Hand-over note: visit to a components group, automation department

The customer machines castings in its own plants and loads its lathes and mills with gantries that its own fitters maintain. It needs the horizontal axis of those gantries: a linear module with a carriage driven along a beam. Volume is 150 a year. The customer supplies motor, cables, limit switches, guards and columns.

**Load and motion**
- Payload 200 kg, hung low on the carriage; its centre may lie 250 mm in front of the carriage face.
- Stroke at least 1.5 m, rated speed 3 m/s, acceleration 4.5 m/s².
- Repeatability ±0.1 mm.
- The guide should run 5,000 km before it needs new parts.

**Room**
- 3.0 m along the line and 950 mm front to back, including everything that moves.
- At most 300 kg without motor and payload, for the hall's hoist.

**Given interfaces**
- Two columns 1.8 m apart, under the beam. Each head plate has four M12 holes, 110 mm along the beam by 100 mm across.
- Servo motor: 130 mm square flange, 110 mm pilot up to 6 mm high, four M8 on a 145 mm circle, plain shaft 24 x 65 mm, 15 N m rated, 3,000 rpm at most, about 13 kg.
- Motor and tool cables up to 15 mm thick must follow the carriage, bent to no less than 7.5 times their thickness.

**Conditions**
- Coolant mist and fine chips, three shifts.
- Fitters will lean on the cable supports: allow 250 N.
- If the control fails at full speed, the loaded carriage must stay on the beam. Parts may be spoiled in that event.
- Wear parts must be changed with hand tools while the beam stays on its columns. A stopped gantry idles two machines, and the customer pays for both.

**Price**
About €9,000 per axis without motor. They compare us with axes assembled from catalogue guides and drives.

The designer's answer:

**Three metres a second on a short beam**

I start with what moves. The payload is 200 kg, the motor 13 kg, and I allow 42 kg for the carriage: 255 kg. At 4.5 m/s² that takes 255 × 4.5 = 1,150 N. The other governing case is the load hung 250 mm in front. The third is a runaway at 3 m/s, with 0.5 × 255 × 3² = 1,150 J to stop.

A ball screw is the first candidate for the drive. With a 40 mm lead it would turn at 4,500 rpm. A 40 mm screw with a 35 mm root, 2 m between bearings, whirls near 1,700 rpm, so it is out. A rack has no such limit.

The motor gives 15 N m and 3,000 rpm. A stock pinion of module 2.5 with 23 teeth moves the carriage 181 mm a turn, so 3 m/s is about 1,000 rpm and a 3 : 1 gearbox fits. The motor then needs 1,150 × 0.02875 / 3 = 11 N m, about 12 with losses. A rotor of 40 kg cm² adds 0.004 × 470 rad/s² = 1.9 N m. That makes 13.9 N m, which is close.

It also settles the carriage plate. At 475 x 460 x 30 mm, less its openings, it weighs about 15 kg in aluminium and 44 kg in steel, and the extra 29 kg would push the motor to 15.2 N m. So it is 6061-T6, milled, with the seats for guide and drive bored in one set-up.

An in-line gearbox and motor, about 100 and 200 mm long, would on the same 92 mm mount reach 437 mm in front of the rails. With 574 mm behind, that is over a metre. I choose a bought right-angle bevel gearbox with the motor upright. The square motor flange then reaches only 283 mm forward. The gearbox is rated 60 N m at its output against 33 needed, and the customer's drive must be limited to 20 N m.

The gearbox's nearest bearing sits 168 mm from the middle of the pinion. I put a sealed 6205 in the nose of the mount, which cuts the overhang to 28.5 mm.

**One bar that guides and drives**

Catalogue profile rails with a separate rack would work, but they mean two sets of precision bars and two sets of seats. The price aim decides against them. I use flat bars of 42CrMo4, 20 mm thick, with a 90° vee on the outer edge; the upper ones also carry the rack teeth, pointing down where chips fall out. They are milled, the racks are hobbed as well, and all are hardened and ground. Each run is two lengths of 1,225 mm, so a fitter replaces about 6 kg at a time. Half a tooth gap at each end keeps the pitch across the joint.

Four bought V rollers, 68 mm across and rated 17 kN, grip the two outer edges. The overhung load acts 305 mm from the tracks: 1,962 × 0.305 = 598 N m. Over 194 mm between the tracks that is 3.1 kN, or 1.5 kN sideways per roller. The vee turns the sideways push into lift as well, so each upper roller carries about (2.5 + 3.1) / 2 = 2.8 kN at rest, before preload. At full acceleration the payload's 900 N pulls 242 mm under the rack and 302 mm in front of the pinion, if its centre is level with the plate's lower edge. Over the 324 mm between rollers that adds about 0.7 + 0.4 = 1.1 kN to the worst one, 3.9 kN in all. The plate sees about 12 MPa across the lower roller seats.

Each roller sits on an eccentric flange that shifts it 0.39 mm either way. The upper pair sets the rack's mesh and the lower pair preloads the guide. An oiled, spring-loaded felt outside each roller wipes the track before the leading roller reaches it. A felt pinion oils the rack from a 15 ml cartridge.

The beam is a 200 x 200 x 8 mm hot-finished tube, 2,440 mm long. Sag does not settle its size: 2,500 N in the middle of 1.8 m bends it 0.04 mm. Space between the rails does. They leave 124 mm there; on a 150 mm tube they would leave 74 mm, and the end stoppers bolted there need 100. A 12.5 mm wall would add about 60 kg and break the mass limit, so I keep 8 mm and weld thickness on where screws need it. Seats, pads and backings are sawn bar. The welded beam is straightened and stress relieved, then the rail seats are milled in one set-up.

**When the control fails**

A milled C45 stopper at each end carries two polyurethane buffers, which meet steel strikers let into the plate. The buffers cushion a slow overrun only. At full speed they are crushed, and I estimate a peak of 150 kN, still to be tested. Two 16 mm dowels take it in shear: 150,000 / (2 × 201) = 373 MPa. The blow lands 42 mm above the tube and tips the stopper with 6.3 kN m, which puts 63 kN on each front M12. Grade 12.9 has a proof load of 82 kN. Both dowels and screws pass the wall into a 20 mm backing plate. The dowel holes are reamed with the stopper in place, so each stopper is marked for its end.

The rollers are not up to this blow. The payload's share, 150 × 200 / 255 = 118 kN, pulls 277 mm in front of the buffers: 118 × 0.277 / (2 × 0.324) = 50 kN sideways per roller, three times its rating. Hung 178 mm below the buffers, it adds 118 × 0.178 / 0.324 = 65 kN up or down on the worst rollers, so the load could fall. Hydraulic shock absorbers with 100 mm of stroke must replace the buffers; with the rotor's 0.5 × 0.004 × 314² = 200 J they brake with 1,350 / 0.1 = 13.5 kN on average, plus the motor's push, but leave about 1.6 m of travel and need reworked stoppers. On the buffers' axes the M12 heads leave room for bodies only 20 mm across, far too slim for 675 J each, so axes, screws and strikers have to be laid out anew round the type chosen.

**Cables behind the beam**

A bought cable chain lies in a tray behind the beam, on four welded arms. Its radius is 125 mm, against the 113 mm that 15 mm cables need. The next size, 150, would not reach the right buffer with 46 links. The tray is two folded sheets with an open bottom, so chips drop through. At 150 a year, laser-cut and folded sheet needs no tooling of its own. The carriage end hangs on a folded 3 mm bracket with gussets. With 250 N on its tip, the shallow section sees about 77.5 N m and 48 of 235 MPa.

**Putting it together and taking it apart**

Rails go on the beam first. The carriage, with rollers and strikers, runs on from one end with its lower rollers backed off. The drive is built on the bench and pushed in from the front, and the rollers are set. Wipers, oiler and cartridge follow, then dowels, stoppers, buffers and caps, then arms, tray, bracket and chain.

The drive comes off forward after four M8. The pinion is shrunk on and is exchanged with its shaft. The cartridge unscrews from behind the plate, above the beam. Rollers are the slow job. With the payload off and the carriage propped, I undo a roller's M10 from behind and its flange's four M6 in front, draw the flange forward and take the roller away from the rail. Mesh and preload are then set again.

**Against the note**

The model below still has the old buffers; release waits for the shock absorbers.

- Stroke: met between buffers, 1,756 mm against 1,500; the 1.6 m or so between shock absorbers is to be checked against the type chosen.
- Payload at 250 mm overhang: met, with 3.9 kN before preload on rollers rated 17, and 12 MPa in a plate that yields at about 240.
- Speed: the drive reaches 3.0 m/s, but this stroke does not. √(4.5 × 1.756) gives a peak of 2.8 m/s, so the rating is missed in use; 1.6 m gives 2.7. Reaching 3 m/s takes 3² / 4.5 = 2.0 m of travel, so I ask the buyer: is 2.7 m/s enough, or may a longer axis pass the 3.0 m allowed along the line?
- Acceleration: not shown. The 13.9 of 15 N m rests on guessed losses and leaves out chain and cables; it has to be recalculated with the makers' figures. The load's inertia at the motor is 234 kg cm², six times the rotor's. A heavier rotor would help the control, but beyond 64 kg cm² the motor passes 15 N m.
- Repeatability: to be tested. Mesh and gearbox each give about 0.025 mm of backlash.
- Guide life: estimated 8,700 km with the load overhung, (17 / 4.8)³ × 195 km if preload adds 0.9 kN; to be tested.
- Length: met with the buffers, about 2.70 m at the right one. The chain's loop then stands some 250 mm past the tray, held only by its own straight stops. Whether they carry it with cables in must be settled with the chain's maker; if not, the tray has to grow. The shock absorbers' bodies will stand past the beam's ends; whether the 0.3 m left over holds the left pair is still to be checked.
- Depth: met without the payload, 857 of 950 mm. The payload's centre may lie at 869 mm, so I ask the buyer whether it counts.
- Mass: met. I book 220 kg as a first estimate; the sum of the pieces is about 250 kg of the 300 allowed.
- Columns, motor and cable bend: met, by pads 1.8 m apart with four M12 at 110 x 100 mm, a 130 mm flange with M8 on 145 mm, pilot 110 x 7 mm and bore 24 mm, and a radius of 125 mm against 113.
- Mist and chips: to be tested; the rails are open and rely on the felts.
- Leaning: to be tested. The bracket is strong enough for a load in its middle, but one at the chain's end, off to the side, also twists it, and the tray gathers the push at its screws. Both stresses are to be worked out first, and the gussets deepened or the tray's screws spread over wider sleepers if the sheet yields.
- Runaway: missed with the present buffers, by the roller sum; that sum must be repeated with the peak force of their replacements, which are then to be tested. Shock absorbers, rollers and their flanges are renewed afterwards.
- Hand-tool service on the columns: met, slowly for the rollers; how long that idles the two machines is still to be timed.
- Price: not costed; quotes must be set against the €9,000 before release. The combined rail and rack, stock tube, stock pinion and untooled sheet parts serve it.

design.py (build123d, millimetres) builds the pieces and their assembly, and ends with product, the parts list, where each made piece names the folder of its shop programs. Its other words: bodies: what moves as one, the first standing still; joins: how the copies of a body hold; joints: a tree, each at 0 in the pose drawn; stops: copies that meet at the end of a range; loops: pins that close a linkage; couples: gears, screws, belts and cables; springs: their two ends; order: each copy with the way it comes from, and how far; show: about six seconds of the product at work; stands: false if it is held, hung or bolted down; mounted: what a wall, door or bench holds; limp: a chain's hinge; part_of: the larger machine; in_place: wound, tied or threaded where it sits; carries: the load of its use; yearly: how many are made in a year; spec: the ratings, loads, sizes and flows of such a product; tools: tool points with their payload; unit: two parts of one bought reducer or screw; tolerances: datums, sizes and fits that matter, by piece. Part 1 of 3:

FILE: design.py
"""Linear gantry axis module, 200 kg, 3 m/s: a carriage on four V rollers, driven by rack and pinion
through a 3 : 1 right-angle servo gearbox. It is built bare: motor, cables, limit switches, guards and legs are the user's."""
import math

from build123d import *


# ---------------------------------------------------------------- screws
PITCH = {4: 0.7, 5: 0.8, 6: 1, 8: 1.25, 10: 1.5, 12: 1.75}  # ISO metric coarse
TAP_DRILL = {4: 3.3, 5: 4.2, 6: 5, 8: 6.8, 10: 8.5, 12: 10.2}
CLEAR = {4: 4.8, 5: 5.5, 6: 6.6, 8: 9, 12: 13}
HEAD = {5: 8.5, 6: 10, 8: 13, 10: 16, 12: 18}  # ISO 4762
SOCKET = {4: 2.5, 5: 4, 6: 5, 8: 6, 10: 8, 12: 10}
COUNTERBORE = {6: 11, 8: 14}
SINK_D = 9  # ISO 10642 M4
RUN_OUT = 3  # pitches that a blind hole is drilled past its thread
LEAD_IN = 0.5
EDGE_BREAK = 0.3  # cut edges that a hand or a cable meets
SHEET, BEND_R = 3, 3

# ---------------------------------------------------------------- beam; the rails' front faces lie at y = 0
BEAM_Z = 178  # height of its middle
TUBE, TUBE_R, TUBE_L = 200, 12, 2440  # hot-finished, EN 10210: its flat reaches under the rail seats
TUBE_WALL = 8
TUBE_FRONT = 24
TUBE_Y, TUBE_BACK = TUBE_FRONT + TUBE / 2, TUBE_FRONT + TUBE
PAD_L, PAD_W, PAD_T, PAD_X = 160, 150, 14, 900  # for the user's legs
PAD_HOLES = (110, 100)  # M12
CAM_XS, CAM_UP = (-820, -760, 760, 820), 60  # M8 in the back for the user's overtravel cams
LUG_L, LUG, LUG_HOLES = 150, 16, 110  # an upright bar at the back of the tube's mouth
BACKING_L, BACKING_T, BACKING_THREAD = 130, 20, 12  # a plate as high as the lug behind each stopper; it also takes the cap's front screws
LUG_AT = TUBE / 2 - TUBE_WALL - LUG / 2
LABEL_L, LABEL_H, LABEL_T, LABEL_X = 214, 68, 1, -994

# ---------------------------------------------------------------- rails; heights count from the beam's middle
MODULE = 2.5
TOOTH_PITCH = MODULE * math.pi
PRESSURE_ANGLE = 20
BACKLASH = 0.025  # ground rack and pinion; set at the upper rollers with the payload on
TIP_BREAK = 0.1  # the pinions' tips stay on the ground part of the rack's flanks
RACK_TEETH = 156
RAIL_L = RACK_TEETH * TOOTH_PITCH  # two lengths make a run
RAIL_T, RAIL_IN, RAIL_OUT = 20, 62, 101
VEE = 8  # each flank of the 90 degree track
VEE_APEX = RAIL_OUT - VEE + RAIL_T / 2
RAIL_ROW, RAIL_PITCH, RAIL_HOLES, RAIL_SINK = 80, 100, 13, 8.5
SHOULDER_AT, SHOULDER_H, REBATE = 69, 2, 3.2  # the seat's shoulder locates the rail by a rebate
REBATE_LAND, RAIL_STOCK = 2.4, 0.4  # the rebate's wall is ground so high and by so much
QUENCH_R = 0.5  # inside corners of the hardened rails
SEAT_IN, SEAT_W, SEAT_T = 60, 30, TUBE_FRONT - RAIL_T  # the rail bears evenly on both sides of its screws
RAIL_XS = (-RAIL_L / 2, RAIL_L / 2)
RAIL_HOLE_XS = [(k - (RAIL_HOLES - 1) / 2) * RAIL_PITCH for k in range(RAIL_HOLES)]
SEAT_HOLE_XS = [x + dx for x in RAIL_XS for dx in RAIL_HOLE_XS]

# ---------------------------------------------------------------- end stoppers
STOP_X = 1146  # the face that carries the buffers
STOP_L, STOP_W, STOP_H = 70, 100, 60
STOP_BASE, STOP_WALL, STOP_RIB, STOP_FILLET, STOP_CORNER = 20, 18, 14, 8.5, 8
STOP_HOLES, STOP_SPOT = [(x, y) for x in (29, 51) for y in (-39, 39)], 20  # M12 against tipping, and the front pair's spot faces
STOP_DOWELS, STOP_DOWEL = [(40, -18), (40, 18)], (16, 40)  # ISO 8734; they take the blow in shear
DOWEL_PIN, DOWEL_SEAT = STOP_DOWEL[0] + 0.012, STOP_DOWEL[0] - 0.02  # m6, pressed into P7 in the beam
BUFFER_D, BUFFER_H, BUFFER_NOSE, BUFFER_CROWN, BUFFER_PLATE, BUFFER_STUD = 35, 30, 22, 8, 2, 50
BUFFER_PAIR, BUFFER_UP = 54, 42

# ---------------------------------------------------------------- tray and its arms
ARM_XS = (-914, -286, 398, 1026)  # two pairs
ARM_W, ARM_T, ARM_R = 40, 10, 1  # hot-rolled flat
ARM_L = 340
ARM_TOP = BEAM_Z + TUBE / 2
FOOT_W, FOOT_H, FOOT_T = 106, 220, 10  # it stands 10 over the beam
FOOT_HOLES, FOOT_HOLE = (70, 120), 10
BRACE, BRACE_WALL, BRACE_R = 40, 2, 4
BRACE_ANGLE, BRACE_DROP = 30, 169  # its middle line meets the foot this far under the arm
BRACE_VENT, BRACE_VENT_AT = 4, 30  # in its underside, for welding
SLEEPER_W, SLEEPER_T = 20, 12
TRAY_L, TRAY_W, TRAY_H, TRAY_FLANGE, TRAY_Y = 2440, 250, 130, 40, 380
TRAY_Z = ARM_TOP + SLEEPER_T
TRAY_LIP, TRAY_FLARE = 15, 20  # height and angle of the walls' flared top, which leads the chain in
TRAY_HOLES = (19, 31)  # from the wall
TRAY_SLOT_XS, TRAY_SLOT, TRAY_SLOT_UP = (958, 1056), (30, 10), 57

# ---------------------------------------------------------------- carriage; places count from its middle and the beam's
CARRIAGE_X = 48.4  # a tooth of the rack stands over the pinion
PLATE_W, PLATE_T, PLATE_LOW, PLATE_TOP, PLATE_EDGE, PLATE_CORNER = 475, 30, -BEAM_Z, 282, 1, 1.5
PLATE_FRONT = -45
PLATE_BACK = PLATE_FRONT + PLATE_T
PAYLOAD_XS, PAYLOAD_Z, PAYLOAD_ROWS = (-105, -35, 35, 105), -142, 44  # the load bolts to the back, under the beam, by eight M10
DOWEL_XS, DOWEL_D, PAYLOAD_DEEP = (-70, 70), 8, 20  # H7, between the rows
SWITCH_HOLES = [(-20, 150), (20, 150)]  # M5 in the back for the bracket of the user's overtravel switches
ROLLER_X, ROLLER_Z = 162, 128
CORNERS = [(sx, sz) for sz in (1, -1) for sx in (-1, 1)]
ROLLER_D, ROLLER_W, ROLLER_BORE, ROLLER_RING = 68, 26, 20, 34  # the lower eccentrics preload all four on their tracks
ROLLER_FRONT = (RAIL_T - ROLLER_W) / 2
FLANGE_D, FLANGE_T, FLANGE_GAP = 70, 12, 0.5
FLANGE_SPIGOT, FLANGE_NECK, ECCENTRIC = 36, 30, 1.5
FLANGE_PCD, FLANGE_SWING, SINK_6 = 51, 15, 6.5  # the slots set a roller by 0.39 each way
FLANGE_SHOULDER = ROLLER_FRONT - PLATE_FRONT
FLANGE_L = FLANGE_SHOULDER + ROLLER_W - 0.5
SPANNER_D, SPANNER_DEEP = 5, 6  # a pin spanner turns the eccentric
ROLLER_WASHER, LOCK_WASHER = (10.5, 28, 4), (10.5, 18, 0.9)  # DIN 6340, which bridges the roller's bore, and DIN 6798 A
FLANGE_THREAD = 28  # M10
SLIP = 0.06  # H7/f7: a pilot is this much under its bore
SNUG = 0.02  # H7/g6, on the gearbox's pilots
WIPER_L, WIPER_H, WIPER_T, WIPER_OFF, WIPER_LOW = 25, 50, 39, 47, 96
WIPER_HOLES, WIPER_HOLE_UP, WIPER_GAP = 15, 32, 1
FELT_T, FELT_W, FELT_H, FELT_LOW = 10, 22, 20, RAIL_OUT - VEE  # it covers both flanks from root to crest
FELT_TOP = FELT_LOW + FELT_H - WIPER_LOW
WIPER_POCKET, WIPER_RELIEF = (FELT_T + 0.4, FELT_W + 0.4, 21), 6.5  # the felt slides in it; its corners are relieved
FOLLOWER = (9.5, 21.5, 1)  # spreads the spring's force over the felt
SPRING_WIRE, SPRING_D, SPRING_COILS, SPRING_FREE, SPRING_L = 0.6, 6, 10, 25, 18  # 6 N new, 4 N with the felt worn by 2.5
SPRING_BORE, SPRING_PORT, SPRING_SEAT = 6.6, 4, FELT_TOP + FOLLOWER[2] + SPRING_L
OIL_WAY = 3
STRIKER_W, STRIKER_H, STRIKER_T, STRIKER_PROUD, STRIKER_HOLES = 25, 120, 35, 0.5, 104  # it covers both buffers
STRIKER_SINK = PLATE_BACK - (TUBE_FRONT - BUFFER_UP - STRIKER_T / 2)  # let into the plate's back, it bears on a shoulder
STRIKER_ROOM, STRIKER_RELIEF = STRIKER_H + 1, 17
STRIKER_X = PLATE_W / 2 + STRIKER_PROUD - STRIKER_W / 2
HALF_STROKE = STOP_X - BUFFER_H - PLATE_W / 2 - STRIKER_PROUD
TRAVEL = (-HALF_STROKE - CARRIAGE_X, HALF_STROKE - CARRIAGE_X)

# ---------------------------------------------------------------- pinion and gearbox mount; z counts out from the plate's front
PINION_TEETH, PINION_W, PINION_BACK = 23, 20, 17  # 181 mm a turn
PINION_BORE, PINION_SHRINK, PINION_KEY = 25, 0.04, (8, 7, 16, 4)  # H6/s6; DIN 6885 A: width, height, length, depth in the shaft
PINION_R = MODULE * PINION_TEETH / 2
DRIVE_X, DRIVE_Z = -123, RAIL_IN + MODULE - PINION_R
MOUNT_W, MOUNT_H, MOUNT_T, MOUNT_R, MOUNT_HOLES = 160, 108, 20, 4, (120, 76)
BOX, BOX_CORNER = 90, 4  # the square of the gearbox and of the mount's body
MOUNT_L = 92
MOUNT_EAR, NOTCH, NOTCH_R = 12, (19, 16, 36), 3.5  # the body's corners are notched behind four ears, for the gearbox's screws
MOUNT_SPIGOT, MOUNT_NOSE, MOUNT_THROAT = 70, 38, 54
BEARING_BORE, BEARING_D, BEARING_W, BEARING_RING = 25, 52, 15, 33.6  # 6205-2RS; its outer ring floats in H7
BEARING_AT = -31
SHAFT_GROOVE = (23.9, 1.3)  # DIN 471 25 x 1.2
SHAFT_START = PLATE_FRONT - PINION_BACK
SHAFT_COLLAR, SHAFT_WAIST, SHAFT_END_D = 31, 23, 20
SHAFT_SEAT_END, SHAFT_STEP, SHAFT_END = -11, 63, 135  # the step butts on the gearbox's hollow shaft
CENTRE = (3.5, 3)  # width and depth of the centres that the shaft is ground between
KEY, KEY_AT = (6, 6, 32, 3.5), 112  # DIN 6885 A
KEY_SEATS = [(PINION_KEY, PINION_BORE, SHAFT_START + PINION_W / 2), (KEY, SHAFT_END_D, KEY_AT)]

# ---------------------------------------------------------------- gearbox; sizes count from where its axes cross
BOX_OUT, BOX_IN = 81, 85  # to the output face and the input face
BOX_PILOT, BOX_PILOT_L, BOX_HOLES = 64, 5, 70
BOX_NOSE, BOX_HEEL, BOX_FLUTE = 26, 11, 11  # the bevelled corner, the fluted corners
BOX_RIBS = (7, 2.5, 44, 12, 5)  # grooves between the front's ribs: width, depth, length, pitch, count
BOX_SEAM, BOX_PLUG, BOX_PLUG_SPOT = 0.8, (-24, 26), (14, 2)  # the groove that sets off the output end; the oil plug's place and spot face
BOX_Y = PLATE_FRONT - MOUNT_L - BOX_OUT
BEVEL_MODULE, BEVEL_TEETH, BEVEL_FACE = 1.7, (15, 45), 12
RATIO = BEVEL_TEETH[1] / BEVEL_TEETH[0]
CARRIER_D, CARRIER_START = 82, 21  # M82 x 1.5, screwed against a shoulder
OUT_BEARING, OUT_BEARINGS_AT, OUT_SEAL_AT = (30, 55, 17), (21, 49), 78  # 32006
IN_BEARING, IN_BEARINGS_AT, IN_SEAL_AT = (30, 55, 13), (44, 60), 82  # 7006, back to back
RING_NUT = (47, 58, 16)  # M58 x 1.5: it clamps the input's outer rings and holds the seal
SEAL_W, SEAL_GRIP = 7, 1.2  # a lip is this much smaller than its shaft
IN_SLEEVE, OUT_SLEEVE, COLLAR_W, COLLAR_SLIT, COLLAR_GRIP = 27, 26, 20, 2, 8  # both hollow shafts end in a slit sleeve under a clamp collar
IN_COLLAR, OUT_COLLAR = (48, 6, 17), (56, 8, 19)  # diameter, screw, its distance from the axis
IN_END, OUT_END = 116, BOX_OUT + MOUNT_L - SHAFT_STEP
MOTOR_SQUARE, MOTOR_PILOT, MOTOR_PCD, MOTOR_SHAFT = 130, 110, 145, (24, 65)  # servo frame 130 of 3 kW, with a spigot up to 6 long
MOTOR_CORNERS, MOTOR_PLATE, MOTOR_RECESS, MOTOR_NECK, MOTOR_FLANGE_H = 165, 13, 7, 102, 45
NECK_HOLES, NECK_GRIP, NECK_STEP, KEY_HOLE = 56, 13, (92, 16), 7.5
KEY_SPOT = (12, 6)  # the spot face of the key hole in the round neck: diameter, depth under the neck's crown

# ---------------------------------------------------------------- rack lubricator: a cassette that comes out to the front
LUBE_X, LUBE_Z, LUBE_L, LUBE_H, LUBE_T, LUBE_R = 120, -15, 160, 82, 10, 4.5
LUBE_DISH, LUBE_SIGHT, LUBE_SIGHT_AT = (26, 3), 11, (-30, -17)
LUBE_HOLES, LUBE_WINDOW = (136, 58), (114, 74)
FELT_X, LUBE_FOOT_Z = 90, 9
LUBE_FOOT, LUBE_FOOT_HOLES, LUBE_STEM, LUBE_DEEP, LUBE_STEP = (46, 22), (8, 26), 24, 31, 14
LUBE_RELIEF, LUBE_RELIEF_Z = (32, 56, 17.5), 37  # room for the stem in the plate's back
LUBE_DRAW, LUBE_DROP = LUBE_T + 0.5, 47.5  # drawn forward and lowered so far, the cassette passes the window
CARTRIDGE = (22, 114, 7)  # single-point lubricator of 15 ml: diameter, length, length of its M8 spout
CARTRIDGE_UP, CARTRIDGE_LIFT = 18, 50  # it stands on the stem, so far over the pin; lifted so far, it clears the rack
CARTRIDGE_GROOVE, CARTRIDGE_GROOVE_Z = (26, 180, 11.5), 142  # room for it in the plate's back
FELT_TEETH, FELT_PINION_T, FELT_BORE, FELT_BACKLASH = 18, 18, 15.5, 0
FELT_R = MODULE * FELT_TEETH / 2
FELT_UP = RAIL_IN + MODULE - FELT_R - LUBE_FOOT_Z
LUBE_TOP = FELT_UP + CARTRIDGE_UP
FELT_HUB_D, FELT_HUB_FLANGE, FELT_FLOAT = 16, (24, 2), 0.3
FELT_HUB_L = FELT_HUB_FLANGE[1] + FELT_PINION_T
PIN_D, PIN_PLAY, PIN_SEAT, PIN_SOCKET, PIN_COLLAR, PIN_L = 10, 0.05, 8, 13, (18, 1), 26
PIN_GROOVE, PIN_WASHER = (8, 1.05), (10.5, 20, 2)  # DIN 6799 8, ISO 7089
PIN_GROOVE_AT = PIN_COLLAR[1] + FELT_HUB_L + FELT_FLOAT + PIN_WASHER[2]
OIL_GROOVE, OIL_PORT = (9, 3), 2  # round the pin, and across pin and hub

# ---------------------------------------------------------------- chain bracket and cable chain
BRACKET_L, BRACKET_TONGUE = 600, 457
GUSSET = ((PLATE_T, 78), (120, 78), (290, 30), (BRACKET_L, 30))  # from the plate's front, and depth
BRACKET_XS = (-200, -100, 0, 100, 200)  # M6
BRACKET_Z = BEAM_Z + PLATE_TOP
LINK, LINK_H, LINK_W, LINK_T = 67, 58, 236, 14
LINK_BAR, LINK_PIN, LINK_LAP, LINK_PLAY, LINK_GAP = (22, 7), 20, 44, 0.2, 1
CHAIN_R = 125  # every link stops at this radius, which suits cables to 16 across; the next size, 150, would not reach the right buffer
LAID_R = 200
LINK_BEND, LAID_BEND = (2 * math.degrees(math.asin(LINK / 2 / r)) for r in (CHAIN_R, LAID_R))
LINK_BACK = {"Chain link": 0, "Chain reverse link": 1}  # next to a lowered moving end three links bend as far backward as forward
CHAIN = 42 * ["Chain link"] + 3 * ["Chain reverse link"] + ["Chain link"]
LINKS, LINKS_AT_REST = len(CHAIN), 23  # the first never leave the tray
END_L, END_FOOT, END_HOLES, COMB = 80, 8, (24, 190), (6, 12, 16, 11)  # end links; comb: slot, depth, pitch, count
END_HOLES_AT, END_TOE = 34, 11.5
RISER_W, RISER_H, RISER_HOLES = 50, 30, 120
RAMP_W, RAMP_FLAT, RAMP_SLOPE, RAMP_ANGLE, RAMP_LIP, RAMP_LIP_FROM = 230, 60, 190, 15, 22, 20
CHAIN_FIXED = (-1140, TRAY_Z + SHEET + LINK_H / 2)  # x and z of the first pin
CHAIN_MOVING = (CARRIAGE_X + 220, BRACKET_Z + 2 * SHEET + RISER_H + LINK_H / 2)
RISER_X = CHAIN_MOVING[0] - END_HOLES_AT

UP = (Align.CENTER, Align.CENTER, Align.MIN)
DOWN = (Align.CENTER, Align.CENTER, Align.MAX)


# ================================================================ shared features
def grid(dx, dy, x=0, y=0):
    """Four places at the corners of a rectangle."""
    return [(x + sx * dx / 2, y + sy * dy / 2) for sx, sy in ((-1, -1), (1, -1), (1, 1), (-1, 1))]


def polar(r, degrees):
    return r * math.cos(math.radians(degrees)), r * math.sin(math.radians(degrees))


def bore(d, depth):
    """A hole down from each current place."""
    Cylinder(d / 2, depth, align=DOWN, mode=Mode.SUBTRACT)


def drilled(d, depth):
    """A blind hole that ends in the drill's point."""
    bore(d, depth)
    with Locations((0, 0, -depth)):
        Cone(0, d / 2, 0.3 * d, align=DOWN, mode=Mode.SUBTRACT)


def tapped(d, depth):
    """A blind thread with its run-out."""
    bore(d, depth)
    bore(TAP_DRILL[d], depth + RUN_OUT * PITCH[d])


def lead_in(d):
    """Countersinks the mouth of a hole."""
    Cone(0, d / 2 + LEAD_IN, d / 2 + LEAD_IN, align=DOWN, mode=Mode.SUBTRACT)


def turned(outline, mode=Mode.ADD):
    """Revolves an outline of (diameter, z) about z."""
    with BuildSketch(Plane.XZ) as half:
        Polygon(*[(d / 2, z) for d, z in outline], align=None)
    revolve(half.sketch, Axis.Z, mode=mode)


def ring_groove(floor, width, z):
    """A groove round a shaft, from z upward."""
    turned([(floor, z), (2 * floor, z), (2 * floor, z + width), (floor, z + width)], Mode.SUBTRACT)


def spur_outline(teeth, backlash):
    """An involute gear of the rack's module, with a tooth on +x."""
    pitch_r = MODULE * teeth / 2
    base_r, tip_r, root_r = pitch_r * math.cos(math.radians(PRESSURE_ANGLE)), pitch_r + MODULE - TIP_BREAK, pitch_r - 1.25 * MODULE

    def half(r):
        involute = [math.tan(a) - a for a in (math.radians(PRESSURE_ANGLE), math.acos(base_r / r))]
        return math.degrees((TOOTH_PITCH / 2 - backlash) / 2 / pitch_r + involute[0] - involute[1])

    radii = [base_r + (tip_r - base_r) * (k / 4) ** 2 for k in range(5)]
    with BuildSketch() as gear:
        with BuildLine():
            for k in range(teeth):
                mid, step = 360 * k / teeth, 360 / teeth
                for side in (-1, 1):
                    flank = [polar(r, mid + side * half(r)) for r in radii]
                    Line(polar(root_r, mid + side * half(base_r)), flank[0])
                    ThreePointArc(*flank[:3])
                    ThreePointArc(*flank[2:])
                RadiusArc(polar(tip_r, mid + half(tip_r)), polar(tip_r, mid - half(tip_r)), tip_r)
                RadiusArc(polar(root_r, mid + step - half(base_r)), polar(root_r, mid + half(base_r)), root_r)
        make_face()
    return gear.sketch


# ================================================================ beam
BACK_HOLES = [p for x in ARM_XS for p in grid(*FOOT_HOLES, x)] + [(x, CAM_UP) for x in CAM_XS]


def make_beam_tube():
    with BuildPart() as tube:
        with BuildSketch(Plane.YZ):
            RectangleRounded(TUBE, TUBE, TUBE_R)
            RectangleRounded(TUBE - 2 * TUBE_WALL, TUBE - 2 * TUBE_WALL, TUBE_R - TUBE_WALL, mode=Mode.SUBTRACT)
        extrude(amount=TUBE_L / 2, both=True)
        with Locations(Plane.XZ.offset(TUBE / 2)):
            with Locations(*[(x, s * RAIL_ROW) for x in SEAT_HOLE_XS for s in (-1, 1)]):  # M8, tapped in line with the seats
                bore(8, TUBE_WALL)
            for d, places in ((12, STOP_HOLES), (DOWEL_SEAT, STOP_DOWELS)):  # M12 and P7, in line with the backings
                with Locations(*[(s * (STOP_X + x), z) for x, z in places for s in (-1, 1)]):
                    bore(d, TUBE_WALL)
        with Locations(Plane.XZ.offset(TUBE_WALL - TUBE / 2)):
            with Locations(*BACK_HOLES):  # M8 for the tray arms and the cams
                bore(8, TUBE_WALL)
        with Locations(Plane.XY.offset(TUBE_WALL - TUBE / 2)):
            with Locations(*[p for s in (-1, 1) for p in grid(*PAD_HOLES, s * PAD_X)]):  # M12, in line with the pads
                bore(12, TUBE_WALL)
    return tube.part


def make_rail_seat():
    """z is out from the tube's face, y from the beam's middle."""
    with BuildPart() as seat:
        with BuildSketch(Plane.YZ):
            Polygon((SEAT_IN, 0), (SEAT_IN + SEAT_W, 0), (SEAT_IN + SEAT_W, SEAT_T), (SHOULDER_AT, SEAT_T),
                    (SHOULDER_AT, SEAT_T + SHOULDER_H), (SEAT_IN, SEAT_T + SHOULDER_H), align=None)
        extrude(amount=TUBE_L / 2, both=True)
        with Locations(*[(x, RAIL_ROW, SEAT_T) for x in SEAT_HOLE_XS]):  # M8
            bore(8, SEAT_T)
    return seat.part


def make_mounting_pad():
    with BuildPart() as pad:
        Box(PAD_L, PAD_W, PAD_T, align=DOWN)
        chamfer(pad.edges().group_by(Axis.Z)[0], LEAD_IN)
        with Locations(*grid(*PAD_HOLES)):  # M12
            bore(12, PAD_T)
    return pad.part


def make_cap_lug():
    with BuildPart() as lug:
        Box(LUG, LUG_L, LUG, align=DOWN)
        with GridLocations(0, LUG_HOLES, 1, 2):  # M4
            bore(4, LUG)
    return lug.part


BACKING_END = TUBE_L / 2 - STOP_X


def make_stopper_backing():
    """It lies on the inside of the tube's front wall at z = 0; x and y are the stopper's."""
    with BuildPart() as backing:
        with Locations((BACKING_END, 0)):
            Box(BACKING_L, LUG_L, BACKING_T, align=(Align.MAX, Align.CENTER, Align.MAX))
        with Locations(*STOP_HOLES):  # M12
            bore(12, BACKING_T)
        with Locations(*STOP_DOWELS):  # P7
            bore(DOWEL_SEAT, BACKING_T)
        with Locations(*[Location((BACKING_END, s * LUG_HOLES / 2, -LUG / 2), (0, 90, 0)) for s in (-1, 1)]):
            tapped(4, BACKING_THREAD)
    return backing.part


def make_end_cap():
    with BuildPart() as cap:
        with BuildSketch():
            RectangleRounded(TUBE, TUBE, TUBE_R)
        extrude(amount=SHEET)
        with Locations((0, 0, SHEET)), Locations(*grid(2 * LUG_AT, LUG_HOLES)):
            CounterSinkHole(CLEAR[4] / 2, SINK_D / 2, SHEET, 90)
    return cap.part


def make_direction_label():
    with BuildPart() as label:
        with BuildSketch():
            RectangleRounded(LABEL_L, LABEL_H, 2)
        extrude(amount=LABEL_T)
    return label.part


def make_plain_guide():
    """z is out from the seat, y from the beam's middle."""
    wall = SHOULDER_AT - RAIL_STOCK
    with BuildPart() as rail:
        with BuildSketch(Plane.YZ) as section:
            Polygon((RAIL_IN, REBATE), (wall, REBATE), (wall, REBATE_LAND), (SHOULDER_AT, REBATE_LAND),
                    (SHOULDER_AT, LEAD_IN), (SHOULDER_AT + LEAD_IN, 0),  # clears the seat's root
                    (RAIL_OUT - VEE, 0), (RAIL_OUT, VEE), (RAIL_OUT, RAIL_T - VEE), (RAIL_OUT - VEE, RAIL_T), (RAIL_IN, RAIL_T), align=None)
            fillet(section.vertices().sort_by_distance((wall, REBATE))[0], QUENCH_R)
            chamfer(section.vertices().group_by(Axis.X)[0], LEAD_IN)
        extrude(amount=RAIL_L / 2, both=True)  # the ends stay square, so that the rollers pass the joint without a knock
        with Locations(*[(x, RAIL_ROW, RAIL_T) for x in RAIL_HOLE_XS]):
            bore(COUNTERBORE[8], RAIL_SINK)
            fillet(rail.edges(Select.LAST).filter_by(GeomType.CIRCLE).group_by(Axis.Z)[0], QUENCH_R)
            CounterSinkHole(CLEAR[8] / 2, COUNTERBORE[8] / 2 + EDGE_BREAK, RAIL_T, 90)
    return rail.part


def make_rack_guide():
    slope, root = math.tan(math.radians(PRESSURE_ANGLE)), RAIL_IN + 2.25 * MODULE
    mouth, floor = TOOTH_PITCH / 4 + MODULE * slope, TOOTH_PITCH / 4 - 1.25 * MODULE * slope
    with BuildSketch() as outline:
        Polygon((-mouth, RAIL_IN), (mouth, RAIL_IN), (floor, root), (-floor, root), align=None)
    rim = offset(outline.sketch, EDGE_BREAK, kind=Kind.INTERSECTION)
    with BuildPart() as gap:
        extrude(outline.sketch, RAIL_T)
        extrude(Plane.XY.offset(REBATE) * rim, EDGE_BREAK, taper=45)  # the teeth's edges are broken on both faces
        mirror(about=Plane.XY.offset((REBATE + RAIL_T) / 2))
    with BuildPart() as rack:
        add(make_plain_guide())
        with GridLocations(TOOTH_PITCH, 0, RACK_TEETH + 1, 1):  # half a gap at each end, so that lengths butt in pitch
            add(gap.part, mode=Mode.SUBTRACT)
    return rack.part


def make_end_stopper():
    """x runs from the buffers' face to the beam's end, z out from the tube."""
    with BuildPart() as stopper:
        with BuildSketch(Plane.XZ) as angle:
            Polygon((0, 0), (STOP_L, 0), (STOP_L, STOP_BASE), (STOP_WALL, STOP_BASE), (STOP_WALL, STOP_H), (0, STOP_H), align=None)
            fillet(angle.vertices().sort_by_distance((STOP_WALL, STOP_BASE))[0], STOP_FILLET)
        extrude(amount=STOP_W / 2, both=True)
        chamfer(stopper.edges().filter_by(Axis.X).group_by(Axis.Z)[-1], STOP_CORNER)
        with BuildSketch(Plane.XZ):  # rib
            Polygon((STOP_WALL, STOP_BASE), (STOP_L, STOP_BASE), (STOP_WALL, STOP_H), align=None)
        extrude(amount=STOP_RIB / 2, both=True)
        with Locations(*[(x, y, STOP_BASE) for x, y in STOP_HOLES]):
            bore(CLEAR[12], STOP_BASE)
        with BuildSketch(Plane.XY.offset(STOP_BASE)):  # spot faces, open to the sides
            for x, y in STOP_HOLES[:2]:
                SlotCenterPoint((x, math.copysign(STOP_W / 2, y)), (x, y), STOP_SPOT)
        extrude(amount=STOP_FILLET, mode=Mode.SUBTRACT)
        with Locations(*[(x, y, STOP_BASE) for x, y in STOP_DOWELS]):  # H7
            bore(STOP_DOWEL[0], STOP_BASE)
        with Locations(Plane.YZ.offset(STOP_WALL)), Locations((-BUFFER_PAIR / 2, BUFFER_UP), (BUFFER_PAIR / 2, BUFFER_UP)):
            bore(CLEAR[8], STOP_WALL)
    return stopper.part


def make_buffer():
    with BuildPart() as buffer:
        with Locations((0, 0, BUFFER_PLATE)):
            Cone(BUFFER_D / 2, BUFFER_NOSE / 2, BUFFER_H - BUFFER_PLATE, align=UP)
        fillet(buffer.edges().sort_by(Axis.Z)[-1], BUFFER_CROWN)
    return buffer.part


def make_buffer_stud():
    with BuildPart() as stud:
        Cylinder(BUFFER_D / 2, BUFFER_PLATE, align=UP)
        Cylinder(4, BUFFER_STUD, align=DOWN)  # M8
        chamfer(stud.edges().sort_by(Axis.Z)[0], 2 * LEAD_IN)
    return stud.part


# ================================================================ tray
def make_arm_foot():
    with BuildPart() as foot:
        with BuildSketch():
            RectangleRounded(FOOT_W, FOOT_H, 3)
            with Locations(*grid(*FOOT_HOLES)):
                Circle(FOOT_HOLE / 2, mode=Mode.SUBTRACT)
        extrude(amount=FOOT_T)
    return foot.part


def make_arm_bar():
    with BuildPart() as arm:
        with BuildSketch(Plane.YZ):
            RectangleRounded(ARM_W, ARM_T, ARM_R)
        extrude(amount=ARM_L)
        chamfer(arm.edges().group_by(Axis.X)[-1], EDGE_BREAK)
    return arm.part


BRACE_L = BRACE_DROP / math.sin(math.radians(BRACE_ANGLE))


def make_arm_brace():
    with BuildPart() as brace:
        with BuildSketch(Plane.YZ):
            RectangleRounded(BRACE, BRACE, BRACE_R)
            RectangleRounded(BRACE - 2 * BRACE_WALL, BRACE - 2 * BRACE_WALL, BRACE_R - BRACE_WALL, mode=Mode.SUBTRACT)
        extrude(amount=2 * BRACE_L, both=True)
        across, along = polar(1, BRACE_ANGLE)
        split(bisect_by=Plane((0, 0, 0), z_dir=(across, 0, -along)))  # mitre on the foot
        split(bisect_by=Plane((BRACE_L, 0, 0), z_dir=(-along, 0, -across)))  # mitre under the arm
        with Locations((BRACE_VENT_AT, 0)):
            bore(BRACE_VENT, BRACE / 2)
    return brace.part


SLEEPER_YS = [s * (TRAY_W / 2 - y) for s in (-1, 1) for y in TRAY_HOLES]


def make_sleeper():
    with BuildPart() as sleeper:
        Box(SLEEPER_W, TRAY_W, SLEEPER_T, align=DOWN)
        with Locations(*[(0, y) for y in SLEEPER_YS]):  # M4
            bore(4, SLEEPER_T)
    return sleeper.part


ANCHOR_HOLES = grid(*END_HOLES, CHAIN_FIXED[0] - END_HOLES_AT)


def make_front_tray_side():
    """The origin is on the outside corner; the flange points to +y."""
    knee, lip = Vector(0, TRAY_H - TRAY_LIP), Vector(polar(TRAY_LIP, 90 + TRAY_FLARE))
    inner_knee = knee + Vector(SHEET, SHEET * math.tan(math.radians(TRAY_FLARE / 2)))
    with BuildPart() as side:
        with BuildSketch(Plane.YZ) as angle:
            Polygon((0, 0), (TRAY_FLANGE, 0), (TRAY_FLANGE, SHEET), (SHEET, SHEET), inner_knee, knee + lip + Vector(polar(SHEET, TRAY_FLARE)),
                    knee + lip, knee, align=None)
            for corner, r in (((SHEET, SHEET), BEND_R), ((0, 0), BEND_R + SHEET), (knee, BEND_R), (inner_knee, BEND_R + SHEET)):
                fillet(angle.vertices().sort_by_distance(corner)[0], r)
        extrude(amount=TRAY_L / 2, both=True)
        lengths = side.faces().filter_by(lambda f: abs(f.area - SHEET * TRAY_L) < 1)
        chamfer(ShapeList({e for f in lengths + side.faces().filter_by(Axis.X) for e in f.edges()}), EDGE_BREAK)
        with BuildSketch(Plane.XZ):
            with Locations(*[(x, TRAY_SLOT_UP) for x in TRAY_SLOT_XS]):
                SlotOverall(*TRAY_SLOT)
        extrude(amount=-SHEET, mode=Mode.SUBTRACT)
        chamfer(side.edges(Select.LAST).filter_by(Plane.XZ), EDGE_BREAK)
        with Locations(*[(x, y, SHEET) for x in ARM_XS for y in TRAY_HOLES]):
            CounterSinkHole(CLEAR[4] / 2, SINK_D / 2, SHEET, 90)
        with Locations(*[(x, TRAY_W / 2 + y, SHEET) for x, y in ANCHOR_HOLES[:2]]):  # the chain's fixed end
            bore(CLEAR[6], SHEET)
    return side.part


def make_rear_tray_side():
    with BuildPart() as side:
        mirror(make_front_tray_side(), Plane.XZ)
    return side.part


# ================================================================ carriage
FLANGE_PLACES = [(sx * ROLLER_X, sz * ROLLER_Z) for sx, sz in CORNERS]
FLANGE_HOLES = [(x + dx, z + dz) for x, z in FLANGE_PLACES for dx, dz in (polar(FLANGE_PCD / 2, a) for a in range(45, 360, 90))]
WIPER_SCREWS = [(sx * (ROLLER_X + WIPER_OFF) + s * WIPER_HOLES / 2, sz * (WIPER_LOW + WIPER_HOLE_UP)) for sx, sz in CORNERS for s in (-1, 1)]
STRIKER_SEAT, STRIKER_SCREW_Z = STRIKER_X - STRIKER_W / 2, STRIKER_SINK / 2 - PLATE_T
PAYLOAD_HOLES = [(x, PAYLOAD_Z + s * PAYLOAD_ROWS / 2) for s in (-1, 1) for x in PAYLOAD_XS]
MOUNT_SCREWS = grid(*MOUNT_HOLES, DRIVE_X, DRIVE_Z)
LUBE_SCREWS = grid(*LUBE_HOLES, LUBE_X, LUBE_Z)
THREAD = {5: 14, 6: 15}  # depth of blind threads in aluminium
BACK_THREADS = [(5, THREAD[5], WIPER_SCREWS + SWITCH_HOLES), (10, PAYLOAD_DEEP, PAYLOAD_HOLES)]


def make_carriage_plate():
    """Its front is z = 0; y is up from the beam's middle."""
    with BuildPart() as plate:
        with Locations((0, (PLATE_TOP + PLATE_LOW) / 2)):
            Box(PLATE_W, PLATE_TOP - PLATE_LOW, PLATE_T, align=DOWN)
        chamfer(plate.edges().filter_by(Axis.Z), PLATE_CORNER)
        chamfer(plate.edges().filter_by(Plane.XY), PLATE_EDGE)
        with Locations(*FLANGE_PLACES):
            bore(FLANGE_D + FLANGE_GAP, FLANGE_T)
            bore(FLANGE_SPIGOT, PLATE_T)  # H7
        with Locations((DRIVE_X, DRIVE_Z)):
            bore(MOUNT_SPIGOT, PLATE_T)  # H7
        rims = plate.edges().filter_by(GeomType.CIRCLE).group_by(Axis.Z)
        chamfer(rims[-1] + rims[-2].filter_by(lambda e: e.radius < FLANGE_D / 2), LEAD_IN)
        with BuildSketch():
            with Locations((LUBE_X, LUBE_Z)):
                RectangleRounded(LUBE_L + FLANGE_GAP, LUBE_H + FLANGE_GAP, LUBE_R)
        extrude(amount=-LUBE_T, mode=Mode.SUBTRACT)
        chamfer(plate.edges(Select.LAST).group_by(Axis.Z)[-1], EDGE_BREAK)
        with BuildSketch():
            with Locations((LUBE_X, LUBE_Z)):
                RectangleRounded(*LUBE_WINDOW, 2 * LUBE_R)
        extrude(amount=-PLATE_T, mode=Mode.SUBTRACT)
        chamfer(plate.edges(Select.LAST).filter_by(Plane.XY), EDGE_BREAK)
        with Locations(*FLANGE_HOLES, *LUBE_SCREWS):  # M6
            bore(6, PLATE_T)
        with Locations(*MOUNT_SCREWS):  # M8
            bore(8, PLATE_T)
        for (width, height, depth), y in ((LUBE_RELIEF, LUBE_RELIEF_Z), (CARTRIDGE_GROOVE, CARTRIDGE_GROOVE_Z)):
            with BuildSketch(Plane.XY.offset(-PLATE_T)):
                with Locations((FELT_X, y)):
                    RectangleRounded(width, height, 2 * LUBE_R)
            extrude(amount=depth, mode=Mode.SUBTRACT)
        with BuildSketch(Plane.XY.offset(-PLATE_T)):  # the strikers' rebates, relieved at both ends
            with GridLocations(2 * STRIKER_X, 0, 2, 1):
                Rectangle(STRIKER_W, STRIKER_ROOM)
            with GridLocations(2 * STRIKER_SEAT + STRIKER_RELIEF, 0, 2, 1):
                SlotCenterToCenter(STRIKER_ROOM, STRIKER_RELIEF, rotation=90)
        extrude(amount=STRIKER_SINK, mode=Mode.SUBTRACT)
        with Locations(*[Location((x, y, STRIKER_SCREW_Z), (0, math.copysign(90, x), 0)) for x, y in grid(2 * STRIKER_SEAT, STRIKER_HOLES)]):
            tapped(6, THREAD[6])
        for d, deep, places in BACK_THREADS:
            with Locations(*[Location((x, y, -PLATE_T), (180, 0, 0)) for x, y in places]):
                tapped(d, deep)
                lead_in(d)
        with Locations(*[Location((x, PLATE_TOP, -PLATE_T / 2), (-90, 0, 0)) for x in BRACKET_XS]):
            tapped(6, THREAD[6])
        with Locations(*[Location((x, PAYLOAD_Z, -PLATE_T), (180, 0, 0)) for x in DOWEL_XS]):
            bore(DOWEL_D, 2 * DOWEL_D)
            drilled(DOWEL_D - 0.2, 2 * DOWEL_D + 0.5)
            lead_in(DOWEL_D)
    return plate.part


def make_roller_flange():
    """Its face is z = 0. The roller's journal is off centre toward +x."""
    c, spigot, journal = LEAD_IN, FLANGE_SPIGOT - SLIP, ROLLER_BORE - 0.01
    with BuildPart() as flange:
        turned([(0, 0), (FLANGE_D - 2 * c, 0), (FLANGE_D, -c), (FLANGE_D, c - FLANGE_T), (FLANGE_D - 2 * c, -FLANGE_T),
                (spigot, -FLANGE_T), (spigot, c - PLATE_T), (spigot - 2 * c, -PLATE_T), (0, -PLATE_T)])
        with Locations((ECCENTRIC, 0)):
            Cylinder(FLANGE_NECK / 2, FLANGE_SHOULDER, align=DOWN)
            Cylinder(journal / 2, FLANGE_L, align=DOWN)
        chamfer(flange.edges().sort_by(Axis.Z)[0], c)
        with Locations(Location((ECCENTRIC, 0, -FLANGE_L), (180, 0, 0))):
            bore(10, FLANGE_THREAD)
            bore(TAP_DRILL[10], FLANGE_L)
        for width, depth in ((CLEAR[6], FLANGE_T), (COUNTERBORE[6], SINK_6)):
            with BuildSketch():
                for a in range(45, 360, 90):
                    SlotArc(Edge.make_circle(FLANGE_PCD / 2, start_angle=a - FLANGE_SWING, end_angle=a + FLANGE_SWING), width)
            extrude(amount=-depth, mode=Mode.SUBTRACT)
        with PolarLocations(FLANGE_PCD / 2, 2):
            bore(SPANNER_D, SPANNER_DEEP)
    return flange.part


def make_roller_inner_ring():
    return make_ring(ROLLER_BORE, ROLLER_RING, ROLLER_W)


def make_roller_outer_ring():
    groove = 2 * (ROLLER_Z - VEE_APEX)
    mid, flank = ROLLER_W / 2, (ROLLER_D - groove) / 2
    with BuildPart() as ring:
        turned([(ROLLER_RING + 0.06, 0.5), (ROLLER_D - 2, 0.5), (ROLLER_D, 1.5), (ROLLER_D, mid - flank), (groove + 2, mid - 1),
                (groove + 2, mid + 1), (ROLLER_D, mid + flank), (ROLLER_D, ROLLER_W - 1.5), (ROLLER_D - 2, ROLLER_W - 0.5),
                (ROLLER_RING + 0.06, ROLLER_W - 0.5)])
    return ring.part


TRACK_DEEP = RAIL_T / 2 - PLATE_BACK  # from the plate's back to the middle of the track
TRACK_UP = VEE_APEX - WIPER_LOW


def make_wiper_housing():
    """It lies on the plate at z = 0; y runs away from the rail."""
    notch = TRACK_UP + WIPER_GAP
    with BuildPart() as housing:
        Box(WIPER_L, WIPER_H, WIPER_T, align=(Align.CENTER, Align.MIN, Align.MAX))
        with BuildSketch(Plane.XZ):
            with Locations((0, -TRACK_DEEP)):
                Rectangle(*WIPER_POCKET[:2])
                with GridLocations(0, WIPER_POCKET[1] - WIPER_RELIEF, 1, 2):
                    SlotCenterToCenter(WIPER_POCKET[0], WIPER_RELIEF)
        extrude(amount=-WIPER_POCKET[2], mode=Mode.SUBTRACT)
        with Locations(Location((0, 0, -TRACK_DEEP), (90, 0, 0))):
            bore(SPRING_BORE, SPRING_SEAT)
        with BuildSketch(Plane.YZ):
            Polygon((0, -TRACK_DEEP - notch), (notch, -TRACK_DEEP), (0, -TRACK_DEEP + notch), align=None)
        extrude(amount=WIPER_L, both=True, mode=Mode.SUBTRACT)
        with Locations((0, WIPER_HOLE_UP)), GridLocations(WIPER_HOLES, 0, 2, 1):
            bore(CLEAR[5], WIPER_T)
        with Locations(Location((0, WIPER_H, -TRACK_DEEP), (-90, 0, 0))):  # oil runs from the nipple through the spring to the felt
            tapped(6, 8)
            bore(SPRING_PORT, WIPER_H)
    return housing.part


def make_wiper_felt():
    notch = VEE_APEX - FELT_LOW
    with BuildPart() as felt:
        with BuildSketch():
            Rectangle(FELT_W, FELT_H, align=(Align.CENTER, Align.MIN))
            Polygon((-notch, 0), (notch, 0), (0, notch), align=None, mode=Mode.SUBTRACT)
        extrude(amount=FELT_T / 2, both=True)
    return felt.part


def make_wiper_follower():
    with BuildPart() as follower:
        with BuildSketch():
            RectangleRounded(*FOLLOWER[:2], 1)
            Circle(OIL_WAY / 2, mode=Mode.SUBTRACT)
        extrude(amount=FOLLOWER[2])
    return follower.part


def make_wiper_spring():
    return make_ring(SPRING_D - 2 * SPRING_WIRE, SPRING_D, SPRING_L)


def make_striker():
    """Its face is z = 0; x runs to the back, from its screws."""
    with BuildPart() as striker:
        with Locations((-STRIKER_SINK / 2, 0)):
            Box(STRIKER_T, STRIKER_H, STRIKER_W, align=(Align.MIN, Align.CENTER, Align.MAX))
        with GridLocations(0, STRIKER_HOLES, 1, 2):
            bore(CLEAR[6], STRIKER_W)
            bore(COUNTERBORE[6], SINK_6)
    return striker.part


# ================================================================ drive
def mount_bore():
    """(diameter, z) through the mount, from the pinion to the gearbox."""
    c = LEAD_IN
    return [(BEARING_D + 2 * c, -MOUNT_NOSE), (BEARING_D, c - MOUNT_NOSE), (BEARING_D, SHAFT_SEAT_END), (MOUNT_THROAT, SHAFT_SEAT_END + 1),
            (MOUNT_THROAT, MOUNT_T), (BOX_PILOT, MOUNT_T), (BOX_PILOT, MOUNT_L - c), (BOX_PILOT + 2 * c, MOUNT_L)]


NOTCH_AT = MOUNT_L - MOUNT_EAR - NOTCH[2] / 2
CLAMP_KEY_AT = (OUT_COLLAR[2], -BOX / 2, SHAFT_STEP + COLLAR_W / 2)


def make_gearbox_mount():
    with BuildPart() as mount:
        with BuildSketch():
            RectangleRounded(MOUNT_W, MOUNT_H, MOUNT_R)
        extrude(amount=MOUNT_T)
        with BuildSketch():
            RectangleRounded(BOX, BOX, BOX_CORNER)
        extrude(amount=MOUNT_L)
        Cylinder((MOUNT_SPIGOT - SLIP) / 2, MOUNT_NOSE, align=DOWN)
        chamfer(mount.edges().sort_by(Axis.Z)[0], 2 * LEAD_IN)
        turned([(0, -MOUNT_NOSE), *mount_bore(), (0, MOUNT_L)], Mode.SUBTRACT)
        with Locations((0, 0, MOUNT_T)), Locations(*grid(*MOUNT_HOLES)):
            bore(CLEAR[8], MOUNT_T)
        with BuildSketch(Plane.XZ.offset(BOX / 2), Plane.XZ.offset(NOTCH[1] - BOX / 2)):
            with Locations((0, NOTCH_AT)), GridLocations(BOX, 0, 2, 1):
                RectangleRounded(2 * NOTCH[0], NOTCH[2], NOTCH_R)
        extrude(amount=-NOTCH[1], mode=Mode.SUBTRACT)
        for d, z, depth in ((CLEAR[6], MOUNT_L, MOUNT_EAR), (KEY_HOLE, NOTCH_AT, NOTCH_AT)):  # a key reaches the screws through flange and body
            with Locations((0, 0, z)), Locations(*grid(BOX_HOLES, BOX_HOLES)):
                bore(d, depth)
        with Locations(Location(CLAMP_KEY_AT, (90, 0, 0))):  # and the output's clamp screw from below
            bore(KEY_HOLE, BOX / 2)
    return mount.part


def shaft_outline(stock=0):
    """(diameter, z) of the pinion shaft from the pinion's face; stock is left on the three ground diameters."""
    c, collar = 2 * LEAD_IN + stock / 2, SHAFT_START + PINION_W
    hub, seat, end = PINION_BORE + PINION_SHRINK + stock, BEARING_BORE + 0.01 + stock, SHAFT_END_D - 0.01 + stock  # s6, k6, g6
    return [(hub - 2 * c, SHAFT_START), (hub, SHAFT_START + c), (hub, collar), (SHAFT_COLLAR, collar), (SHAFT_COLLAR, BEARING_AT),
            (seat, BEARING_AT), (seat, SHAFT_SEAT_END - 1.5 * stock), (SHAFT_WAIST, SHAFT_SEAT_END + 3), (SHAFT_WAIST, SHAFT_STEP),
            (end, SHAFT_STEP), (end, SHAFT_END - c), (end - 2 * c, SHAFT_END)]


def make_pinion_shaft():
    with BuildPart() as shaft:
        turned([(0, SHAFT_START + CENTRE[1]), (CENTRE[0], SHAFT_START), *shaft_outline(), (CENTRE[0], SHAFT_END), (0, SHAFT_END - CENTRE[1])])
        ring_groove(*SHAFT_GROOVE, BEARING_AT + BEARING_W)
        for (width, height, length, sink), d, z in KEY_SEATS:
            with BuildSketch(Plane.YZ.offset(d / 2 - sink)):
                with Locations((0, z)):
                    SlotOverall(length, width, rotation=90)
            extrude(amount=height, mode=Mode.SUBTRACT)
    return shaft.part


def keyed_bore(d, key, depth):
    """A bore down from the current place, with a keyway to DIN 6885 on +x."""
    width, height, _, sink = key
    bore(d, depth)
    Cone(d / 2, d / 2 + LEAD_IN, LEAD_IN, align=DOWN, mode=Mode.SUBTRACT)
    Box(d / 2 + height - sink + 0.3, width, depth, align=(Align.MIN, Align.CENTER, Align.MAX), mode=Mode.SUBTRACT)


def make_pinion():
    with BuildPart() as pinion:
        extrude(spur_outline(PINION_TEETH, BACKLASH), PINION_W, dir=(0, 0, 1))
        with Locations((0, 0, PINION_W)):
            keyed_bore(PINION_BORE, PINION_KEY, PINION_W)
    return pinion.part


MOTOR_KEY_AT = (IN_COLLAR[2], MOTOR_NECK / 2, IN_END - COLLAR_W / 2 - BOX_IN)


def make_motor_flange():
    h, c = MOTOR_FLANGE_H, LEAD_IN
    with BuildPart() as flange:
        turned([(BOX_PILOT + 2 * c, 0), (MOTOR_NECK - 2 * c, 0), (MOTOR_NECK, c), (MOTOR_NECK, h - MOTOR_PLATE), (MOTOR_CORNERS, h - MOTOR_PLATE),
                (MOTOR_CORNERS, h), (MOTOR_PILOT + 2 * c, h), (MOTOR_PILOT, h - c), (MOTOR_PILOT, h - MOTOR_RECESS), (NECK_STEP[0], h - MOTOR_RECESS),
                (NECK_STEP[0], h - NECK_STEP[1]), (BOX_PILOT, h - NECK_STEP[1]), (BOX_PILOT, c)])
        Box(MOTOR_SQUARE, MOTOR_SQUARE, h, align=UP, mode=Mode.INTERSECT)
        with Locations((0, 0, h)):
            with PolarLocations(MOTOR_PCD / 2, 4, 45):  # M8 for the motor
                bore(8, MOTOR_PLATE)
            with Locations(*grid(NECK_HOLES, NECK_HOLES)):
                bore(CLEAR[6], h)
                bore(COUNTERBORE[6], h - NECK_GRIP)
        with Locations(Location(MOTOR_KEY_AT, (-90, 0, 0))):  # a key reaches the clamp screw
            bore(*KEY_SPOT)
            bore(KEY_HOLE, MOTOR_NECK / 2)
    return flange.part


# ---------------------------------------------------------------- the bought gearbox, part by part
IN_NUTS_AT = IN_BEARINGS_AT[1] + IN_BEARING[2]

IN_SPACER = (RING_NUT[0], IN_BEARING[1], IN_BEARINGS_AT[1] - IN_BEARINGS_AT[0] - IN_BEARING[2])


def make_gearbox_housing():
    """The output axis is +y, the input axis +z."""
    h = BOX / 2
    output = Location((0, BOX_OUT, 0), (-90, 0, 0))
    with BuildPart() as housing:
        with BuildSketch(Plane.YZ):
            Polygon((BOX_OUT, -h), (BOX_OUT, h), (h, BOX_IN), (-h, BOX_IN), (-h, BOX_NOSE), (BOX_HEEL, -h), align=None)
        extrude(amount=h, both=True)
        sides = housing.edges().group_by(Axis.X)
        fillet((sides[0] + sides[-1]).filter_by(lambda e: e.center().Y < BOX_OUT - 1 and e.center().Z < BOX_IN - 1), 6)
        with Locations((-h, -h, BOX_IN), (h, -h, BOX_IN)):  # fluted corners
            bore(2 * BOX_FLUTE, BOX_IN - h + 2)
        width, depth, length, pitch, count = BOX_RIBS
        with BuildSketch(Plane.XZ.offset(h)):
            with Locations((0, (BOX_NOSE + BOX_IN) / 2)), GridLocations(pitch, 0, count, 1):
                SlotOverall(length, width, rotation=90)
        extrude(amount=-depth, mode=Mode.SUBTRACT)
        with Locations((0, h + 3)), GridLocations(BOX, 0, 2, 1):
            Box(2 * BOX_SEAM, 2 * BOX_SEAM, 2 * BOX_IN, mode=Mode.SUBTRACT)
        with Locations((0, 0, BOX_IN)):
            Cylinder((BOX_PILOT - SNUG) / 2, BOX_PILOT_L, align=UP)
            chamfer(housing.edges().sort_by(Axis.Z)[-1], LEAD_IN)
            with Locations(*grid(NECK_HOLES, NECK_HOLES)):
                tapped(6, THREAD[6])
        top, shoulder = BOX_IN + BOX_PILOT_L, IN_BEARINGS_AT[0]
        turned([(0, 14), (RING_NUT[0], 14), (RING_NUT[0], shoulder), (IN_BEARING[1], shoulder), (IN_BEARING[1], IN_NUTS_AT - 1),
                (RING_NUT[1], IN_NUTS_AT - 1), (RING_NUT[1], top), (0, top)], Mode.SUBTRACT)
        with Locations(output):
            bore(CARRIER_D, BOX_OUT - CARRIER_START)
            bore(CARRIER_D - 2.5, BOX_OUT - 10.5)
            with Locations((0, 0, 10.5 - BOX_OUT)):
                Cone(28, (CARRIER_D - 2.5) / 2, 4, align=DOWN, mode=Mode.SUBTRACT)
            with Locations(*grid(BOX_HOLES, BOX_HOLES)):
                tapped(6, THREAD[6])
        with Locations(Location((h, *BOX_PLUG), (0, 90, 0))):  # M8
            bore(*BOX_PLUG_SPOT)
            bore(8, 12)
            bore(TAP_DRILL[8], h)
    return housing.part


def bevel_gear(teeth, mate, hub_d, hub_end):
    """A bevel gear about z whose cone has its apex at the origin, with a gap on +x."""
    cone, m = math.atan2(teeth, mate), BEVEL_MODULE
    heel = m * math.hypot(teeth, mate) / 2
    along, out = Vector(math.sin(cone), 0, math.cos(cone)), Vector(math.cos(cone), 0, -math.sin(cone))
    toe = 1 - BEVEL_FACE / heel
    rim = [(along * heel + out * h * m) * f for h, f in ((-1.8, toe), (0.9, toe), (0.9, 1), (-2.5, 1))]
    flanks = ((-1.25, 0.55), (0, 0.88), (1, 1.4))  # height and half width of a gap, in modules
    with BuildPart() as gap:
        for f in (toe - 0.05, 1.05):
            with BuildSketch(Plane(along * heel * f, x_dir=out, z_dir=along)):
                Polygon(*[(h * m * f, s * w * m * f) for s in (-1, 1) for h, w in flanks[::-s]], align=None)
        loft(ruled=True)
    with BuildPart() as gear:
        turned([(0, rim[0].Z), *[(2 * p.X, p.Z) for p in rim], (hub_d, hub_end - 1), (hub_d, hub_end), (0, hub_end)])
        with PolarLocations(0, teeth):
            add(gap.part, mode=Mode.SUBTRACT)
    return gear.part


def slit_sleeve(d, end):
    """The end of a hollow shaft, which its collar closes."""
    with Locations((0, 0, end)):
        Cylinder(d / 2, COLLAR_W, align=DOWN)
        Box(d, COLLAR_SLIT, COLLAR_W, align=DOWN, mode=Mode.SUBTRACT)
        Box(COLLAR_SLIT, d, COLLAR_W, align=DOWN, mode=Mode.SUBTRACT)


def make_bevel_pinion():
    """One piece with the hollow input shaft."""
    with BuildPart() as pinion:
        add(bevel_gear(*BEVEL_TEETH, 22, IN_BEARINGS_AT[0] - 2))
        with Locations((0, 0, IN_BEARINGS_AT[0])):
            Cylinder(IN_BEARING[0] / 2 + 3, 3, align=DOWN)
            Cylinder(IN_BEARING[0] / 2, IN_END - COLLAR_W - IN_BEARINGS_AT[0], align=UP)
        slit_sleeve(IN_SLEEVE, IN_END)
        with Locations((0, 0, BOX_IN + MOTOR_FLANGE_H)):
            bore(MOTOR_SHAFT[0], MOTOR_SHAFT[1] + 2)
        with Locations((0, 0, IN_END)):
            Cone(MOTOR_SHAFT[0] / 2, MOTOR_SHAFT[0] / 2 + 1, 1, align=DOWN, mode=Mode.SUBTRACT)
    return pinion.part


def make_bevel_wheel():
    with BuildPart() as wheel:
        add(bevel_gear(*BEVEL_TEETH[::-1], 38, OUT_BEARINGS_AT[0]))
        with Locations((0, 0, OUT_BEARINGS_AT[0])):
            Cylinder(OUT_BEARING[0] / 2, OUT_END - COLLAR_W - OUT_BEARINGS_AT[0], align=UP)
        slit_sleeve(OUT_SLEEVE, OUT_END)
        with Locations((0, 0, OUT_END)):
            keyed_bore(SHAFT_END_D, KEY, SHAFT_END - SHAFT_STEP + 5)
    return wheel.part


def make_bearing_carrier():
    d, end, rib = OUT_BEARING[1], BOX_OUT + BOX_PILOT_L, OUT_BEARINGS_AT[0] + OUT_BEARING[2]
    pilot = BOX_PILOT - SNUG
    with BuildPart() as carrier:
        turned([(d, CARRIER_START), (CARRIER_D, CARRIER_START), (CARRIER_D, BOX_OUT), (pilot, BOX_OUT), (pilot, end - LEAD_IN), (pilot - 2 * LEAD_IN, end),
                (d, end), (d, OUT_BEARINGS_AT[1]), (d - 6, OUT_BEARINGS_AT[1]), (d - 6, rib), (d, rib)])
    return carrier.part


def make_shaft_nut():
    """M30 x 1.5: it preloads a pair of bearings."""
    with BuildPart() as nut:
        add(make_ring(OUT_BEARING[0], 41, 7))
        with PolarLocations(20.5, 4):
            Box(4, 5, 7, align=UP, mode=Mode.SUBTRACT)
    return nut.part


def make_ring_nut():
    with BuildPart() as nut:
        add(make_ring(*RING_NUT))
        with Locations((0, 0, RING_NUT[2])), PolarLocations((RING_NUT[0] + RING_NUT[1]) / 4, 4):  # for a pin spanner
            bore(2.5, 4)
    return nut.part


def make_seal(bore_d, outside):
    with BuildPart() as seal:
        turned([(outside, 0), (outside, SEAL_W), (bore_d + 1, SEAL_W), (bore_d - SEAL_GRIP, 2.5), (bore_d - SEAL_GRIP, 1.5), (bore_d + 3, 1),
                (bore_d + 3.5, SEAL_W - 1.5), (outside - 3, SEAL_W - 1.5), (outside - 3, 0)])
    return seal.part


def make_clamp_collar(sleeve, outside, d, offset):
    """Its screw lies in z = 0."""
    with BuildPart() as collar:
        Cylinder(outside / 2, COLLAR_W)
        chamfer(collar.edges().filter_by(GeomType.CIRCLE), 1)
        Hole(sleeve / 2)
        Box(outside, COLLAR_SLIT, COLLAR_W, align=(Align.MIN, Align.CENTER, Align.CENTER), mode=Mode.SUBTRACT)
        with Locations(Location((offset, COLLAR_GRIP, 0), (-90, 0, 0))):
            Cylinder(COUNTERBORE[d] / 2, outside, align=UP, mode=Mode.SUBTRACT)
            bore(CLEAR[d], COLLAR_GRIP)
            bore(d, outside)
    return collar.part


# ================================================================ rack lubricator
LUBE_ARM_SCREWS = [(FELT_X - LUBE_X + x, LUBE_FOOT_Z - LUBE_Z) for x in LUBE_FOOT_HOLES]


def make_lubricator_plate():
    with BuildPart() as plate:
        with BuildSketch():
            RectangleRounded(LUBE_L, LUBE_H, LUBE_R)
        extrude(amount=-LUBE_T)
        bore(*LUBE_DISH)
        bore(6, LUBE_T)  # M6: one of its screws, turned in here, is the cassette's handle
        with Locations(LUBE_SIGHT_AT):
            bore(LUBE_SIGHT, LUBE_T)
        with Locations(*grid(*LUBE_HOLES), *LUBE_ARM_SCREWS):
            bore(CLEAR[6], LUBE_T)
            bore(COUNTERBORE[6], SINK_6)
    return plate.part
